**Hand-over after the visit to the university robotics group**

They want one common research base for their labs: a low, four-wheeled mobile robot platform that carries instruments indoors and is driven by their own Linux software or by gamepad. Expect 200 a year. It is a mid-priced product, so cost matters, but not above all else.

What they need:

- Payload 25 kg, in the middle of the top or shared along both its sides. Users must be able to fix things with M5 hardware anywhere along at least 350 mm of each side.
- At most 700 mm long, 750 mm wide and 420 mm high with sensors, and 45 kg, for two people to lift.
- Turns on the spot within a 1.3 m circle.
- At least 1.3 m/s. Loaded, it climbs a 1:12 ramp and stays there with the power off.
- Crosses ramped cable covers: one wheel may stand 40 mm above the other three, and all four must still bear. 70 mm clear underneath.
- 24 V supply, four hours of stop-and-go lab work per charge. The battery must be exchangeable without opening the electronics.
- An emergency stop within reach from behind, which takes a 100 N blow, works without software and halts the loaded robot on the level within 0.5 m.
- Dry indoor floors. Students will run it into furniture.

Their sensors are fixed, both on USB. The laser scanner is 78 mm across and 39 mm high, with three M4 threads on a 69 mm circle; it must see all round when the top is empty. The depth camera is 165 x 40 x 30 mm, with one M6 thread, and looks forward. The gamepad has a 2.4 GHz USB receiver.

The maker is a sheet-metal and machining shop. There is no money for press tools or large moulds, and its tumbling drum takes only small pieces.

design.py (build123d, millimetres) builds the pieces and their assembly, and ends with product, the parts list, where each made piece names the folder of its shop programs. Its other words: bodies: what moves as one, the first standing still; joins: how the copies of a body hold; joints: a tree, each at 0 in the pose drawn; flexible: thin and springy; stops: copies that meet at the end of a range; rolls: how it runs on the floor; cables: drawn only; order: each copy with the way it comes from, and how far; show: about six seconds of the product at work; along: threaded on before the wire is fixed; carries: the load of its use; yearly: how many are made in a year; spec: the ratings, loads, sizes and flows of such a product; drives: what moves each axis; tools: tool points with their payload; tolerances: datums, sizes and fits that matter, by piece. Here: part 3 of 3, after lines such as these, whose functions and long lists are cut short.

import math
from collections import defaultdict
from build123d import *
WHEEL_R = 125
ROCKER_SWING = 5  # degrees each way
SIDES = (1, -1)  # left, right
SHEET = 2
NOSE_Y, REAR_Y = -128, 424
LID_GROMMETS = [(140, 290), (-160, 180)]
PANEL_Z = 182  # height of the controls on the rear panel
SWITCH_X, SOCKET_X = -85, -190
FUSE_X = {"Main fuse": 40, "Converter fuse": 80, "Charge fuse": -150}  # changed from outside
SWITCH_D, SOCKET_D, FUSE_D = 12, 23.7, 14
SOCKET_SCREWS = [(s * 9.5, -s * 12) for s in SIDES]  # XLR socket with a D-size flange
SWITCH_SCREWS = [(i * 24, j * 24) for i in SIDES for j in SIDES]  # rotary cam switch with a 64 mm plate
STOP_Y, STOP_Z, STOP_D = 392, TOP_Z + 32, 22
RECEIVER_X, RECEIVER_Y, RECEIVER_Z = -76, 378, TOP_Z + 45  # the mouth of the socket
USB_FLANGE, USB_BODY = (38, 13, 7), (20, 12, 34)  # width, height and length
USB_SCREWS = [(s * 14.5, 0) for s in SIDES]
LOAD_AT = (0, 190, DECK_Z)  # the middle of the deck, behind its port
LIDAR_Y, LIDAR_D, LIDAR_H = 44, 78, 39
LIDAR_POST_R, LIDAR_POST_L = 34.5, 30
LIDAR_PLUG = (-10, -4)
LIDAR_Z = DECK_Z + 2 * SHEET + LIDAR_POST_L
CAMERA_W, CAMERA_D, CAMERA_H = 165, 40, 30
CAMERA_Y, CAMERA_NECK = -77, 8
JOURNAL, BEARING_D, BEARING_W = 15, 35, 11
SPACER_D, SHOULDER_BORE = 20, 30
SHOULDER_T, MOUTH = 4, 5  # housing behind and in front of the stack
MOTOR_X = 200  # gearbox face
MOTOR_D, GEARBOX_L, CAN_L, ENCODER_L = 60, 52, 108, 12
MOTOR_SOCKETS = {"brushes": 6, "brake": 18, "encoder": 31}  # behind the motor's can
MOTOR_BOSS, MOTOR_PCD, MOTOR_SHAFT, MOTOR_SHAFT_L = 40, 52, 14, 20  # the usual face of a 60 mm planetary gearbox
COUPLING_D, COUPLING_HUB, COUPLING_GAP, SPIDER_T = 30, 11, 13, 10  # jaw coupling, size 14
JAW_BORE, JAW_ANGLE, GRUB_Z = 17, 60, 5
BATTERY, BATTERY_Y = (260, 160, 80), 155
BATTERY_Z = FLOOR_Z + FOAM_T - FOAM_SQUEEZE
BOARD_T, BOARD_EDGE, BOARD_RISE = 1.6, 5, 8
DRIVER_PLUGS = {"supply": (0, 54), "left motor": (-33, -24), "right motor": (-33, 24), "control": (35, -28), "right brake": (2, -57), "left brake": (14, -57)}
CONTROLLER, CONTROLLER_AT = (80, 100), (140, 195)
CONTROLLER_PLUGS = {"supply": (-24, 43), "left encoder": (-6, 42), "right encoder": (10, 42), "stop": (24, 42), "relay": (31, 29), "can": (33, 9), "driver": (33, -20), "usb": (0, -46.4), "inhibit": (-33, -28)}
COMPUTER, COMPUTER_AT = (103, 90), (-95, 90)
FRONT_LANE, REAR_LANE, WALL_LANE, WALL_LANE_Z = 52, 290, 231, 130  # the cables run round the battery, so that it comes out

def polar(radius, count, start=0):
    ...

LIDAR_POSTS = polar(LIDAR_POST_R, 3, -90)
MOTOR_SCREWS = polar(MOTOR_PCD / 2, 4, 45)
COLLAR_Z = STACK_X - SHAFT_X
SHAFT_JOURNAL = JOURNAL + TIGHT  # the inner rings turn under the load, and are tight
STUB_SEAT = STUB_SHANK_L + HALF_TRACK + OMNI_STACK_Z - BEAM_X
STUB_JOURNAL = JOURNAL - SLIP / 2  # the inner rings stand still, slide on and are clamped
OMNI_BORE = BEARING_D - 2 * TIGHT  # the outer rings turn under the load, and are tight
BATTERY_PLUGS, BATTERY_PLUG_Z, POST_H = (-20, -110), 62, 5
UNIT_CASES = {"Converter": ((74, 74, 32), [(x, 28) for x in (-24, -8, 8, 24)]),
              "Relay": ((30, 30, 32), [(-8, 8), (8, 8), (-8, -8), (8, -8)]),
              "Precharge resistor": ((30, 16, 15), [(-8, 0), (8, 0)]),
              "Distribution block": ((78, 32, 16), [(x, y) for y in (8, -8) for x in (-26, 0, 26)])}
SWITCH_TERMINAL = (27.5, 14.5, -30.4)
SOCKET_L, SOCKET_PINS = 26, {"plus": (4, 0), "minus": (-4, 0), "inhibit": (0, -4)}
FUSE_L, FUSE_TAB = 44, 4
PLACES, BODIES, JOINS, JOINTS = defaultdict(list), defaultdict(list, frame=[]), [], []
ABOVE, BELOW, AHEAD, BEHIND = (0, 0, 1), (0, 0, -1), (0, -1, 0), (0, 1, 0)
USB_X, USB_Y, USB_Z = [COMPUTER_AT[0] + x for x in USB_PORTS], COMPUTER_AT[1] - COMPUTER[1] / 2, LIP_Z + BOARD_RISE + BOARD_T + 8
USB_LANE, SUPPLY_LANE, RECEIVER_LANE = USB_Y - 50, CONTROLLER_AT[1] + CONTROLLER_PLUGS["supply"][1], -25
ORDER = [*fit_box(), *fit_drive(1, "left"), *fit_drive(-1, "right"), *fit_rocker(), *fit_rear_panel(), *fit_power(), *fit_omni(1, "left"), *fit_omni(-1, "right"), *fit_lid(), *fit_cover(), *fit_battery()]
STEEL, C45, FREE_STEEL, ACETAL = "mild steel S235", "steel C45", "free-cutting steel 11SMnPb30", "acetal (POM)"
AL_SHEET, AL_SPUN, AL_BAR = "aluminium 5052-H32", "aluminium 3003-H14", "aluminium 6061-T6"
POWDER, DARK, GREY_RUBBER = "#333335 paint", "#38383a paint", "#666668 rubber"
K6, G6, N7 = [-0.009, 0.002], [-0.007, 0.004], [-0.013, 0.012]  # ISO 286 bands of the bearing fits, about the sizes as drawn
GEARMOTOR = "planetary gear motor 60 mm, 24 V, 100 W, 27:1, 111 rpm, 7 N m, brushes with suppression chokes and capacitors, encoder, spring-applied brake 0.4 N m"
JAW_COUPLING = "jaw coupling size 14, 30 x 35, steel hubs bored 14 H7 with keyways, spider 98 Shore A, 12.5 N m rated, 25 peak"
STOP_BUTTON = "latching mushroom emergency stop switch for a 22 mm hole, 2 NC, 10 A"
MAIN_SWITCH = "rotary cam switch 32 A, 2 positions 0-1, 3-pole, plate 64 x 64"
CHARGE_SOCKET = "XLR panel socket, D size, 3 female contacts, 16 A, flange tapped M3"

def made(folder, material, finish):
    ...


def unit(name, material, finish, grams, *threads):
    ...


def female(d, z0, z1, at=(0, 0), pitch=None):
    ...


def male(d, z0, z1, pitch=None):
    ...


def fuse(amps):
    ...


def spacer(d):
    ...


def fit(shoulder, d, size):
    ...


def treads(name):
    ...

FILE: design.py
def lead(d, colour, *route):
    """A cable from terminal to terminal along the route, its corners rounded to three diameters and more."""
    points = [Vector(p) for p in route]
    ways = [(b - a).normalized() for a, b in zip(points, points[1:])]
    through = [(points[0], ways[0])]
    for corner, before, after in zip(points[1:], ways, ways[1:]):
        back = 3.2 * d * math.tan(math.radians(before.get_angle(after)) / 2)
        through += [(corner - before * back, before), (corner + after * back, after)]
    return {"d": d, "finish": colour + " plastic", "through": [["frame", [round(v, 2) for v in p], [round(v, 4) for v in way]] for p, way in through + [(points[-1], ways[-1])]]}

def post(piece, k):
    """The top of a terminal post of a unit on the floor."""
    size, terminals = UNIT_CASES[piece]
    return (PLACES[piece][0] * Pos(*terminals[k], size[2] + POST_H)).position


def plug(board, name, aside=0):
    x, y = {"Driver board": DRIVER_PLUGS, "Controller board": CONTROLLER_PLUGS}[board][name]
    return (PLACES[board][0] * Pos(x + aside, y, BOARD_T)).position


def up(point, z):
    """From a terminal straight up to that height."""
    return point, (point.X, point.Y, z)


def down(point, z):
    return up(point, z)[::-1]


def arch(start, height, *rest):
    """From one terminal up to that height, through the corners, and down on to the last."""
    return *up(start, height), *[(x, y, height) for x, y in rest[:-1]], *down(rest[-1], height)


def to_controller(name, lane, seat, height, aside=0):
    """From a height in the box through one of six places in the left grommet, and down into the plug."""
    x, y = (a + b for a, b in zip(LID_GROMMETS[0], polar(9, 6)[seat]))
    return (x + aside, y, lane), (x + aside, y, height), *down(plug("Controller board", name, aside), height)


def from_converter(k, lane, height, aside):
    """From an output post up through the right grommet."""
    x, y = LID_GROMMETS[1]
    return *up(post("Converter", k) + (aside / 4, 0, 0), lane), (x + aside, y, lane), (x + aside, y, height)


def from_motor(side, socket, lane):
    """From a socket into the lane before the battery, and down to its height there."""
    x = side * (MOTOR_X - GEARBOX_L - CAN_L - MOTOR_SOCKETS[socket])
    return (x, MOTOR_D / 2 - 4, WHEEL_R), (x, FRONT_LANE, WHEEL_R), (x + 30, FRONT_LANE, lane)


def along_wall(lane, x):
    """From the front lane through both saddles on the left wall."""
    return (x, FRONT_LANE, lane), (x, 76, WALL_LANE_Z), (x, 262, WALL_LANE_Z)


def to_switch(side):
    x, y, z = SWITCH_TERMINAL
    return [(SWITCH_X + side * (x + out), REAR_Y + z, PANEL_Z + y) for out in (16, 0)]


def to_fuse(piece, side, out=24, aside=0):
    """Straight on to one of a fuse holder's two tabs."""
    return [(FUSE_X[piece] + side * FUSE_TAB, REAR_Y - FUSE_L - y, PANEL_Z + aside) for y in (out, 0)]


def from_socket(pin, out):
    x, z = SOCKET_PINS[pin]
    return [(SOCKET_X - x, REAR_Y - SHEET - SOCKET_L - y, PANEL_Z + z) for y in (0, out)]


def from_pack(x, y, z):
    """From a plug of the battery up into a loop, which lets the tray down far enough to pull the plug."""
    return (x, PACK_Y, PACK_Z), (x, PACK_Y + 15, PACK_Z), (x, y, z)


def from_stop(block, end, z):
    """Down from a terminal of the front (-1) or rear (1) contact block."""
    return up(Vector(14 * end, STOP_Y + 5 * block, STOP_Z - 47), z)


def usb(k, lane=USB_LANE):
    return (USB_X[k], lane, USB_Z), (USB_X[k], USB_Y, USB_Z)


PACK_Y, PACK_Z, SWITCH_Z = BATTERY_Y + BATTERY[1] / 2 + 8, BATTERY_Z + BATTERY_PLUG_Z, PANEL_Z + SWITCH_TERMINAL[1]
OUTLET_X, INLET_X = BATTERY_PLUGS
BLOCK, RESISTOR = "Distribution block", "Precharge resistor"
JACK = Vector(COMPUTER_AT[0] - 30, COMPUTER_AT[1] + COMPUTER[1] / 2, USB_Z - 2)

# Supply rails
#   24 V, 27 A peak: battery, 30 A main fuse, main switch, distribution block, 2.5 mm2
#   24 V motor rail, 25 A peak: distribution block, relay contact, driver board, 2.5 mm2
#     Its capacitors are charged before the relay closes: 5 A fuse, the stop button's second contact, 100 ohm
#     Braking returns its energy to the battery; if that is cut off or full, the driver opens its bridges at 33 V and the brakes take over
#   12 V, 3 A: 5 A fuse, converter, computer and controller board; the controller makes its own 5 V and 3.3 V
#   5 V, 1 A: the computer's USB ports
#   29 V, 5 A from the charger: female XLR socket, 8 A fuse, the battery's protection board; the charger's plug earths pin 3, which acts as the stop button
# Loads and inputs
#   left and right motor, 5.5 A rated and 12 A peak: one full bridge each on the driver board, 1.5 mm2 pair
#   left and right brake, 0.3 A: the driver board feeds them from the motor rail while ENABLE is high; without current their springs hold the wheels
#   left and right encoder, 5 V: timer inputs of the controller board, four-core lead
#   stop button: its first contact drops the relay's coil and clears the controller's latch, which takes ENABLE away; its second opens the precharge.
#     So the motors are cut off and braked without software, as they are by a reset, a lost lead, a blown fuse or the main switch. Only a new start sets the latch
#   The controller also clears the latch when the computer has been silent for 0.2 s; the computer halts the motors when the gamepad has
#   lidar, camera, controller and, through its extension lead, the gamepad receiver: USB ports of the computer; the computer's fan is its own
# The controller's two-wire leads can't be swapped: supply JST VH, stop button Micro-Fit, relay coil JST XH, charger inhibit JST PH
# Each lead ends on its terminal or pad; its plug or ring terminal is left out
CABLES = [
    lead(3.6, "red", *from_pack(OUTLET_X - 4, 275, 196), (OUTLET_X - 4, 315, 170), (15, 325, 170), *to_fuse("Main fuse", 1, 44)),
    lead(3.6, "red", *to_fuse("Main fuse", -1)[::-1], (to_switch(1)[0][0], 356, SWITCH_Z), *to_switch(1)),
    lead(3.6, "red", *up(post(BLOCK, 0), 208), (to_switch(-1)[0][0], 345, 208), *to_switch(-1)),
    lead(3.6, "black", *from_pack(OUTLET_X + 4, 268, 190), *down(post(BLOCK, 3), 190)),
    lead(3.6, "red", *arch(post(BLOCK, 2), 148, post("Relay", 0))),
    lead(3.6, "red", *arch(post("Relay", 2) + (1.9, 0, 0), 154, plug("Driver board", "supply", 3.6))),
    lead(3.6, "black", *arch(post(BLOCK, 5), 128, (150, 270), plug("Driver board", "supply", -3.6))),
    lead(3.6, "red", *up(post(BLOCK, 1), PANEL_Z), *to_fuse("Converter fuse", -1)),
    lead(2.4, "red", *to_fuse("Converter fuse", 1, 58, -1.2)[::-1], (-10, 322, 126), (-40, REAR_LANE + 3, 126), (-172, REAR_LANE + 3, 126), (-172, 230, 136), *down(post("Converter", 0), 136)),
    lead(2.4, "black", *up(post(BLOCK, 4), 120), (30, 278, 120), (0, 278, 120), (-40, REAR_LANE - 3, 120), (-164, REAR_LANE - 3, 120), (-158, 230, 144), (-158, 150, 144), *down(post("Converter", 1), 144)),
    lead(2, "red", *to_fuse("Converter fuse", 1, 10, 1.2)[::-1], (102, 370, 197), (102, STOP_Y + 5, 197), *from_stop(1, 1, 197)[::-1]),
    lead(2, "red", *from_stop(1, -1, 167), (110, 330, 167), (204, 310, 140), (204, 268, 140), *down(post(RESISTOR, 1), 140)),
    lead(3.6, "red", *arch(post("Relay", 2) - (1.9, 0, 0), 138, post(RESISTOR, 0))),
    *[lead(2, colour, *from_converter(k, lane, JACK.Z + aside, 6 - aside), JACK + (0, 20, aside), JACK + (0, 0, aside)) for colour, k, lane, aside in (("red", 2, 182, 1.25), ("black", 3, 190, -1.25))],
    *[lead(2, colour, *from_converter(k, lane, 252 + aside, -6 - aside), (-100, SUPPLY_LANE, 252 + aside), *down(plug("Controller board", "supply", aside), 252 + aside)) for colour, k, lane, aside in (("red", 2, 186, -1.25), ("black", 3, 194, 1.25))],
    lead(4.5, "black", *from_motor(1, "brushes", WHEEL_R), (168, FRONT_LANE, WHEEL_R), *down(plug("Driver board", "left motor"), WHEEL_R)),
    lead(4.5, "black", *from_motor(-1, "brushes", 101), (172, FRONT_LANE, 101), (168, 95, 134), *down(plug("Driver board", "right motor"), 134)),
    lead(3, "black", *from_motor(1, "brake", 120), (188, FRONT_LANE, 120), *down(plug("Driver board", "left brake"), 120)),
    lead(3, "black", *from_motor(-1, "brake", 106), (180, FRONT_LANE, 106), (180, 80, 120), *down(plug("Driver board", "right brake"), 120)),
    lead(3.5, "grey", *from_motor(1, "encoder", 115.5), *along_wall(115.5, WALL_LANE - 3), (200, 278, 206), *to_controller("left encoder", 206, 5, 264)),
    lead(3.5, "grey", *from_motor(-1, "encoder", 111), *along_wall(111, WALL_LANE + 3), (210, 284, 196), *to_controller("right encoder", 196, 4, 257)),
    lead(5, "grey", *up(plug("Driver board", "control"), WALL_LANE_Z), (213, 265, WALL_LANE_Z), (200, 290, 186), *to_controller("driver", 186, 0, 259)),
    *[lead(2, "yellow", *from_stop(-1, end, z), (14 * end, 366, z), (125, 345, z), *to_controller("stop", z, 1, 272, 1.25 * end)) for end, z in ((1, 194), (-1, 190))],
    *[lead(2, "blue", *up(post("Relay", k), lane), *to_controller("relay", lane, 2, 276, aside)) for k, lane, aside in ((1, 164, 1.25), (3, 160, -1.25))],
    lead(2.8, "red", *from_socket("plus", 42), *to_fuse("Charge fuse", -1, 26)),
    lead(2.8, "red", *from_pack(INLET_X + 4, 275, 196), *to_fuse("Charge fuse", 1, 50)),
    lead(2.8, "black", *from_pack(INLET_X - 4, 275, 196), (-186, 325, 172), (-186, 370, 172), *from_socket("minus", 12)[::-1]),
    lead(2, "white", *from_socket("inhibit", 12), (-196, 360, 170), (-190, 230, 198), *[(LID_GROMMETS[1][0], LID_GROMMETS[1][1] + 11, z) for z in (198, 260)],
         (-100, SUPPLY_LANE, 260), (60, SUPPLY_LANE, 260), *down(plug("Controller board", "inhibit"), 260)),
    lead(4, "black", plug("Controller board", "usb"), (CONTROLLER_AT[0], USB_LANE, USB_Z), *usb(2)),
    lead(4, "black", (-45, CAMERA_Y + CAMERA_D / 2, 252), (-45, -35, 252), *usb(0)),
    lead(3.5, "black", *up(Vector(LIDAR_PLUG[0], LIDAR_Y + LIDAR_PLUG[1], LIDAR_Z + 2), 262), *usb(1)),
    lead(4, "black", *[(RECEIVER_X, RECEIVER_Y - USB_BODY[2] - out, RECEIVER_Z) for out in (0, 20)], (RECEIVER_LANE, 265, USB_Z), (RECEIVER_LANE, USB_LANE + 6, USB_Z), *usb(3, USB_LANE + 6)),
]

product = {
    "name": "Mobile robot platform",
    "yearly": 200,
    "pieces": {
        "Tub": made("tub", STEEL, POWDER),
        "Nose": made("nose", STEEL, POWDER),
        "Rear panel": made("rear_panel", AL_SHEET, POWDER),
        "Lid": made("lid", AL_SHEET, POWDER),
        "Bumper": made("bumper", ACETAL, "#303032 plastic"),
        "Cover": made("cover", AL_SHEET, POWDER),
        "Fascia": made("fascia", AL_SHEET, POWDER),
        "Deck bearer": made("deck_bearer", AL_SHEET, POWDER),
        "Corner plate": made("corner_plate", AL_SHEET, POWDER),
        "Post": made("post", AL_BAR, DARK),
        "Stop bracket": made("stop_bracket", AL_SHEET, "yellow paint"),
        "Receiver bracket": made("receiver_bracket", AL_SHEET, POWDER),
        "Rail": made("rail", "aluminium 6063-T6", "aluminium"),
        "Lidar plate": made("lidar_plate", AL_SHEET, POWDER),
        "Camera foot": made("camera_foot", AL_SHEET, "#4a4a4c paint"),
        "Left drive bracket": made("left_drive_bracket", STEEL, POWDER),
        "Right drive bracket": made("right_drive_bracket", STEEL, POWDER),
        "Motor saddle": made("motor_saddle", AL_SHEET, "aluminium"),
        "Saddle pad": made("saddle_pad", "rubber EPDM", "black rubber"),
        "Bearing block": made("bearing_block", AL_BAR, "black anodised aluminium"),
        "Inner spacer": made("inner_spacer", FREE_STEEL, "blackened steel"),
        "Outer spacer": made("outer_spacer", FREE_STEEL, "blackened steel"),
        "Drive shaft": made("drive_shaft", C45, "blackened steel"),
        "Wheel hub": made("wheel_hub", C45, "zinc steel"),
        "Rim half": made("rim_half", AL_SPUN, "aluminium"),
        "Cross wall": made("cross_wall", AL_SHEET, "aluminium"),
        "Rocker stop": made("rocker_stop", "rubber EPDM", "black rubber"),
        "Rocker guide": made("rocker_guide", ACETAL, "#303032 plastic"),
        "Pivot pin": made("pivot_pin", C45, "blackened steel"),
        "Rocker beam": made("rocker_beam", AL_BAR, "aluminium"),
        "Stub axle": made("stub_axle", C45, "blackened steel"),
        "Omni hub": made("omni_hub", AL_BAR, DARK),
        "Hub plate": made("hub_plate", STEEL, "blackened steel"),
        "Roller bracket": made("roller_bracket", STEEL, "#6a6a6c paint"),
        "Roller shaft": made("roller_shaft", C45, "blackened steel"),
        "Large middle core": made("large_middle_core", AL_BAR, "aluminium"),
        "Large end core": made("large_end_core", AL_BAR, "aluminium"),
        "Small middle core": made("small_middle_core", AL_BAR, "aluminium"),
        "Small end core": made("small_end_core", AL_BAR, "aluminium"),
        "Large middle tread": made("large_middle_tread", "rubber NR", GREY_RUBBER),
        "Large end tread": made("large_end_tread", "rubber NR", GREY_RUBBER),
        "Small middle tread": made("small_middle_tread", "rubber NR", GREY_RUBBER),
        "Small end tread": made("small_end_tread", "rubber NR", GREY_RUBBER),
        "Omni cover": made("omni_cover", "ABS", "#29292b plastic"),
        "Battery tray": made("battery_tray", AL_SHEET, POWDER),
        "Battery strap": made("battery_strap", AL_SHEET, "aluminium"),
        "Battery pad": made("battery_pad", "foam", "black foam"),
        "Driver board": made("driver_board", "FR4", "green"),
        "Controller board": made("controller_board", "FR4", "green"),
        "Cap screw M5x12, thread lock": {"bought": "ISO4762 M5x12", "finish": "blackened steel"},
        "Cap screw M5x16, thread lock": {"bought": "ISO4762 M5x16", "finish": "blackened steel"},
        "Cap screw M5x60, thread lock": {"bought": "ISO4762 M5x60", "finish": "blackened steel"},
        "Cap screw M6x20, thread lock": {"bought": "ISO4762 M6x20", "finish": "blackened steel"},
        "Button screw M3x6, thread lock": {"bought": "ISO7380 M3x6", "finish": "blackened steel"},
        "Button screw M4x8, thread lock": {"bought": "ISO7380 M4x8", "finish": "blackened steel"},
        "Button screw M4x10, thread lock": {"bought": "ISO7380 M4x10", "finish": "blackened steel"},
        "Button screw M5x8, thread lock": {"bought": "ISO7380 M5x8", "finish": "blackened steel"},
        "Button screw M3x8, nylon patch": {"bought": "ISO7380 M3x8", "finish": "blackened steel"},
        "Button screw M4x12, nylon patch": {"bought": "ISO7380 M4x12", "finish": "blackened steel"},
        "Button screw M6x10, nylon patch": {"bought": "ISO7380 M6x10", "finish": "blackened steel"},
        "Button screw M6x16, nylon patch": {"bought": "ISO7380 M6x16", "finish": "blackened steel"},
        "Countersunk screw M5x16, thread lock": {"bought": "ISO10642 M5x16", "finish": "zinc steel"},
        "Bracket screw, thread lock": {"bought": "ISO10642 M4x8", "finish": "blackened steel"},
        "End bolt, thread lock": {"bought": "ISO4017 M6x16", "finish": "zinc steel"},
        "Set screw": {"bought": "ISO4026 M4x6", "finish": "blackened steel"},
        "Omni cover screw": {"bought": "TAPPING 3.5x45", "finish": "blackened steel"},
        "Nose nut": {"bought": "ISO7040 M8", "finish": "zinc steel"},
        "Clinch nut M3": {"bought": "CLINCH M3", "finish": "zinc steel"},
        "Clinch nut M4": {"bought": "CLINCH M4", "finish": "zinc steel"},
        "Clinch nut M5": {"bought": "CLINCH M5", "finish": "zinc steel"},
        "Board standoff": {"bought": "STANDOFF M3x8", "finish": "zinc steel"},
        "Camera standoff": {"bought": "STANDOFF M4x7", "finish": "blackened steel"},
        "Wheel bearing inner ring": {"bought": "BEARING 6202", "finish": "steel"},
        "Wheel bearing outer ring": {"bought": "BEARING 6202", "finish": "steel"},
        "Nose bolt": unit("hexagon flange bolt DIN 6921 M8 x 20, class 8.8", "steel", "#353537 paint", 16, male(8, -2.5, -20)),
        "Omni cover spacer": unit("aluminium round spacer M4 x 30, plain, outside 8", "aluminium", "aluminium", 3),
        "End washer": unit("large washer M6 x 20 x 1.5", "steel", "zinc steel", 3.3),
        "Limit label": unit("self-adhesive vinyl label 50 x 20, printed MAX. 10 kg ON THIS CORNER", "PVC", "yellow plastic", 0.4),
        "Roller bush": unit("flanged plain bush 12 x 14 x 5, flange 20, dry-running plastic for 80 MPa", "PA6-GF30", "dark grey plastic", 0.5),
        "Tyre": unit("puncture-proof tyre 3.00-5, 250 x 80, foam-filled, for a split rim, 100 kg", "rubber", "#2c2c2d rubber", 1470),
        "Circlip": unit("bore circlip DIN 472 35 x 1.5, groove 37 x 1.6", "spring steel", "blackened spring steel", 3.3),
        "Coupling hub": unit(JAW_COUPLING, "steel", "steel", 58, {**female(4, 0, 0), "from": [0, MOTOR_SHAFT / 2, -GRUB_Z], "to": [0, COUPLING_D / 2, -GRUB_Z]}),
        "Coupling spider": unit(JAW_COUPLING, "TPU", "red plastic", 4),
        "Coupling key": unit("square-ended parallel key DIN 6885 B 5 x 5 x 10", "steel C45", "steel", 2),
        "Hub key": unit("parallel key DIN 6885 A 5 x 5 x 16", "steel C45", "steel", 2.9),
        "Pivot bush": unit("flanged sintered bush 16 x 22 x 16, flange 28 x 3", "sintered bronze", "bronze", 24),
        "Wire saddle": unit("self-adhesive nylon wire saddle, window 14 x 44", "PA6", "black plastic", 2.2),
        "Lid grommet": {**unit("rubber grommet for a 40 mm hole, 40 x 32, 2 mm panel", "rubber", "black rubber", 6), "flexible": True},
        "Deck grommet": {**unit("rubber grommet for a 35 mm hole, 35 x 28, 2 mm panel", "rubber", "black rubber", 4.5), "flexible": True},
        "Lidar post": unit("male-female hexagon standoff M4 x 30 + 8, 7 across flats", "brass", "#4a4a4c paint", 10, male(4, LIDAR_POST_L, LIDAR_POST_L + 8), female(4, 0, 10)),
        "Gearbox": unit(GEARMOTOR, "steel", "steel", 750, *[female(5, 0, -10, spot) for spot in MOTOR_SCREWS]),
        "Gearmotor": unit(GEARMOTOR, "steel", "black paint", 1120),
        "Motor brake": unit(GEARMOTOR, "steel", "zinc steel", 220),
        "Gearmotor shaft": unit(GEARMOTOR, "steel C45", "steel", 30),
        "Battery": unit("LiFePO4 battery pack 24 V 20 Ah, with protection board (BMS) and thermistor", "PVC", "blue plastic", 4000),
        "Converter": unit("DC-DC converter 24 V to 12 V 10 A, current-limited", "aluminium", "aluminium", 280),
        "Relay": unit("power relay 12 V coil, contact 40 A at 30 V DC", "PA6", "black plastic", 40),
        "Precharge resistor": unit("wirewound resistor 100 ohm 25 W in an aluminium case", "aluminium", "aluminium", 16),
        "Main fuse": fuse(30),
        "Converter fuse": fuse(5),
        "Charge fuse": fuse(8),
        "Fuse holder nut": unit("thin panel nut M14x1, hexagon 17, 2.5 thick, brass", "brass", "nickel", 2, female(FUSE_D, 0, 2.5, pitch=1)),
        "Distribution block": unit("distribution block, 2 poles x 3 studs, 50 A", "PA6", "grey plastic", 70),
        "Stop button body": unit(STOP_BUTTON, "PA6", "black plastic", 14, male(STOP_D, -0.5, -13, pitch=1.5)),
        "Stop button head": unit(STOP_BUTTON, "PA6", "red plastic", 14),
        "Stop button nut": unit(STOP_BUTTON, "PA6", "grey plastic", 4, female(STOP_D, 0, 6, pitch=1.5)),
        "Stop button contacts": unit(STOP_BUTTON, "PA6", "grey plastic", 28),
        "Main switch body": unit(MAIN_SWITCH, "PA6", "black plastic", 165, *[female(4, -SHEET, -14, spot) for spot in SWITCH_SCREWS]),
        "Main switch plate": unit(MAIN_SWITCH, "ABS", "grey plastic", 20),
        "Main switch knob": unit(MAIN_SWITCH, "PA6", "black plastic", 16),
        "Charge socket": unit(CHARGE_SOCKET, "zinc", "nickel", 30, *[female(3, 0, -3, spot) for spot in SOCKET_SCREWS]),
        "Computer": unit("single-board Linux computer 12 V 15 W, with heat sink and fan", "aluminium", "#3a3a3c paint", 180),
        "USB socket": unit("panel socket USB 2.0 A, moulded on a 0.5 m extension lead, two M3 brass inserts 29 apart", "PVC", "black plastic", 25, *[female(3, 0, -USB_FLANGE[2], spot) for spot in USB_SCREWS]),
        "Gamepad receiver": unit("2.4 GHz gamepad receiver, USB A", "ABS", "black plastic", 7),
        "Lidar": unit("2D lidar scanner, 360 degrees, 30 m, USB 5 V 2 W", "PC", "#2b2b2d plastic", 200, *[female(4, 0, 8, spot) for spot in LIDAR_POSTS]),
        "Depth camera": unit("depth camera 165 x 40 x 30, 640 x 480, USB 5 V 2.5 W", "ABS", "#414143 plastic", 300, female(6, 0, 9)),
    },
    "bodies": BODIES,
    "joins": JOINS,
    "joints": JOINTS,
    "stops": [{"joint": "rocker", "at": s * ROCKER_SWING, "between": ["Rocker beam-1", f"Rocker stop-{k}"]} for k, s in enumerate(SIDES, 1)],
    # 100 W at 3000 rpm through 27:1 at 82% gives 7 N m and 111 rpm; the driver's comparators hold the peak to 12 A either way
    "drives": [{"joint": f"{name} drive", "by": [f"Gearmotor-{k}", f"Gearmotor shaft-{k}"], "rated": 7, "peak": 15, "speed": 666, "brake": True} for k, name in enumerate(("left", "right"), 1)],
    "rolls": {"along": AHEAD, "wheels": [["left drive", "Tyre-1"], ["right drive", "Tyre-2"], ["left omni", *treads("left omni")], ["right omni", *treads("right omni")]]},
    "tools": [{"on": "Cover-1", "at": LOAD_AT, "payload_kg": 25}],
    "carries": [{"on": ["Rail-1", "Rail-2"], "newtons": 245}],
    "tolerances": {
        "Bearing block": fit(SHOULDER_T, BEARING_D, "H7"),
        "Drive shaft": fit(COLLAR_Z, SHAFT_JOURNAL, K6),
        "Inner spacer": spacer(SPACER_D),
        "Outer spacer": spacer(BEARING_D),
        "Omni hub": fit(SHOULDER_T, OMNI_BORE, N7),
        "Stub axle": fit(STUB_SEAT, STUB_JOURNAL, G6),
    },
    "cables": CABLES,
    "order": ORDER,
    "show": [{"move": {"roll": 900}, "seconds": 2},
             {"move": {"roll": -300, **{joint["name"]: 720 for joint in JOINTS if "roller" in joint["name"]}}, "seconds": 2.5},
             {"move": {"roll": 0}, "seconds": 1}, {"move": {"stop button": 5}, "seconds": 0.3}, {"move": {"stop button": 0}, "seconds": 0.3}],
    "spec": {"grams": 38000, "size": [680, 633, 376], "volts": 24, "watts": 245, "run_hours": 4, "loads": [{"on": "Cover-1", "newtons": 245, "way": BELOW, "at": LOAD_AT}]},
}
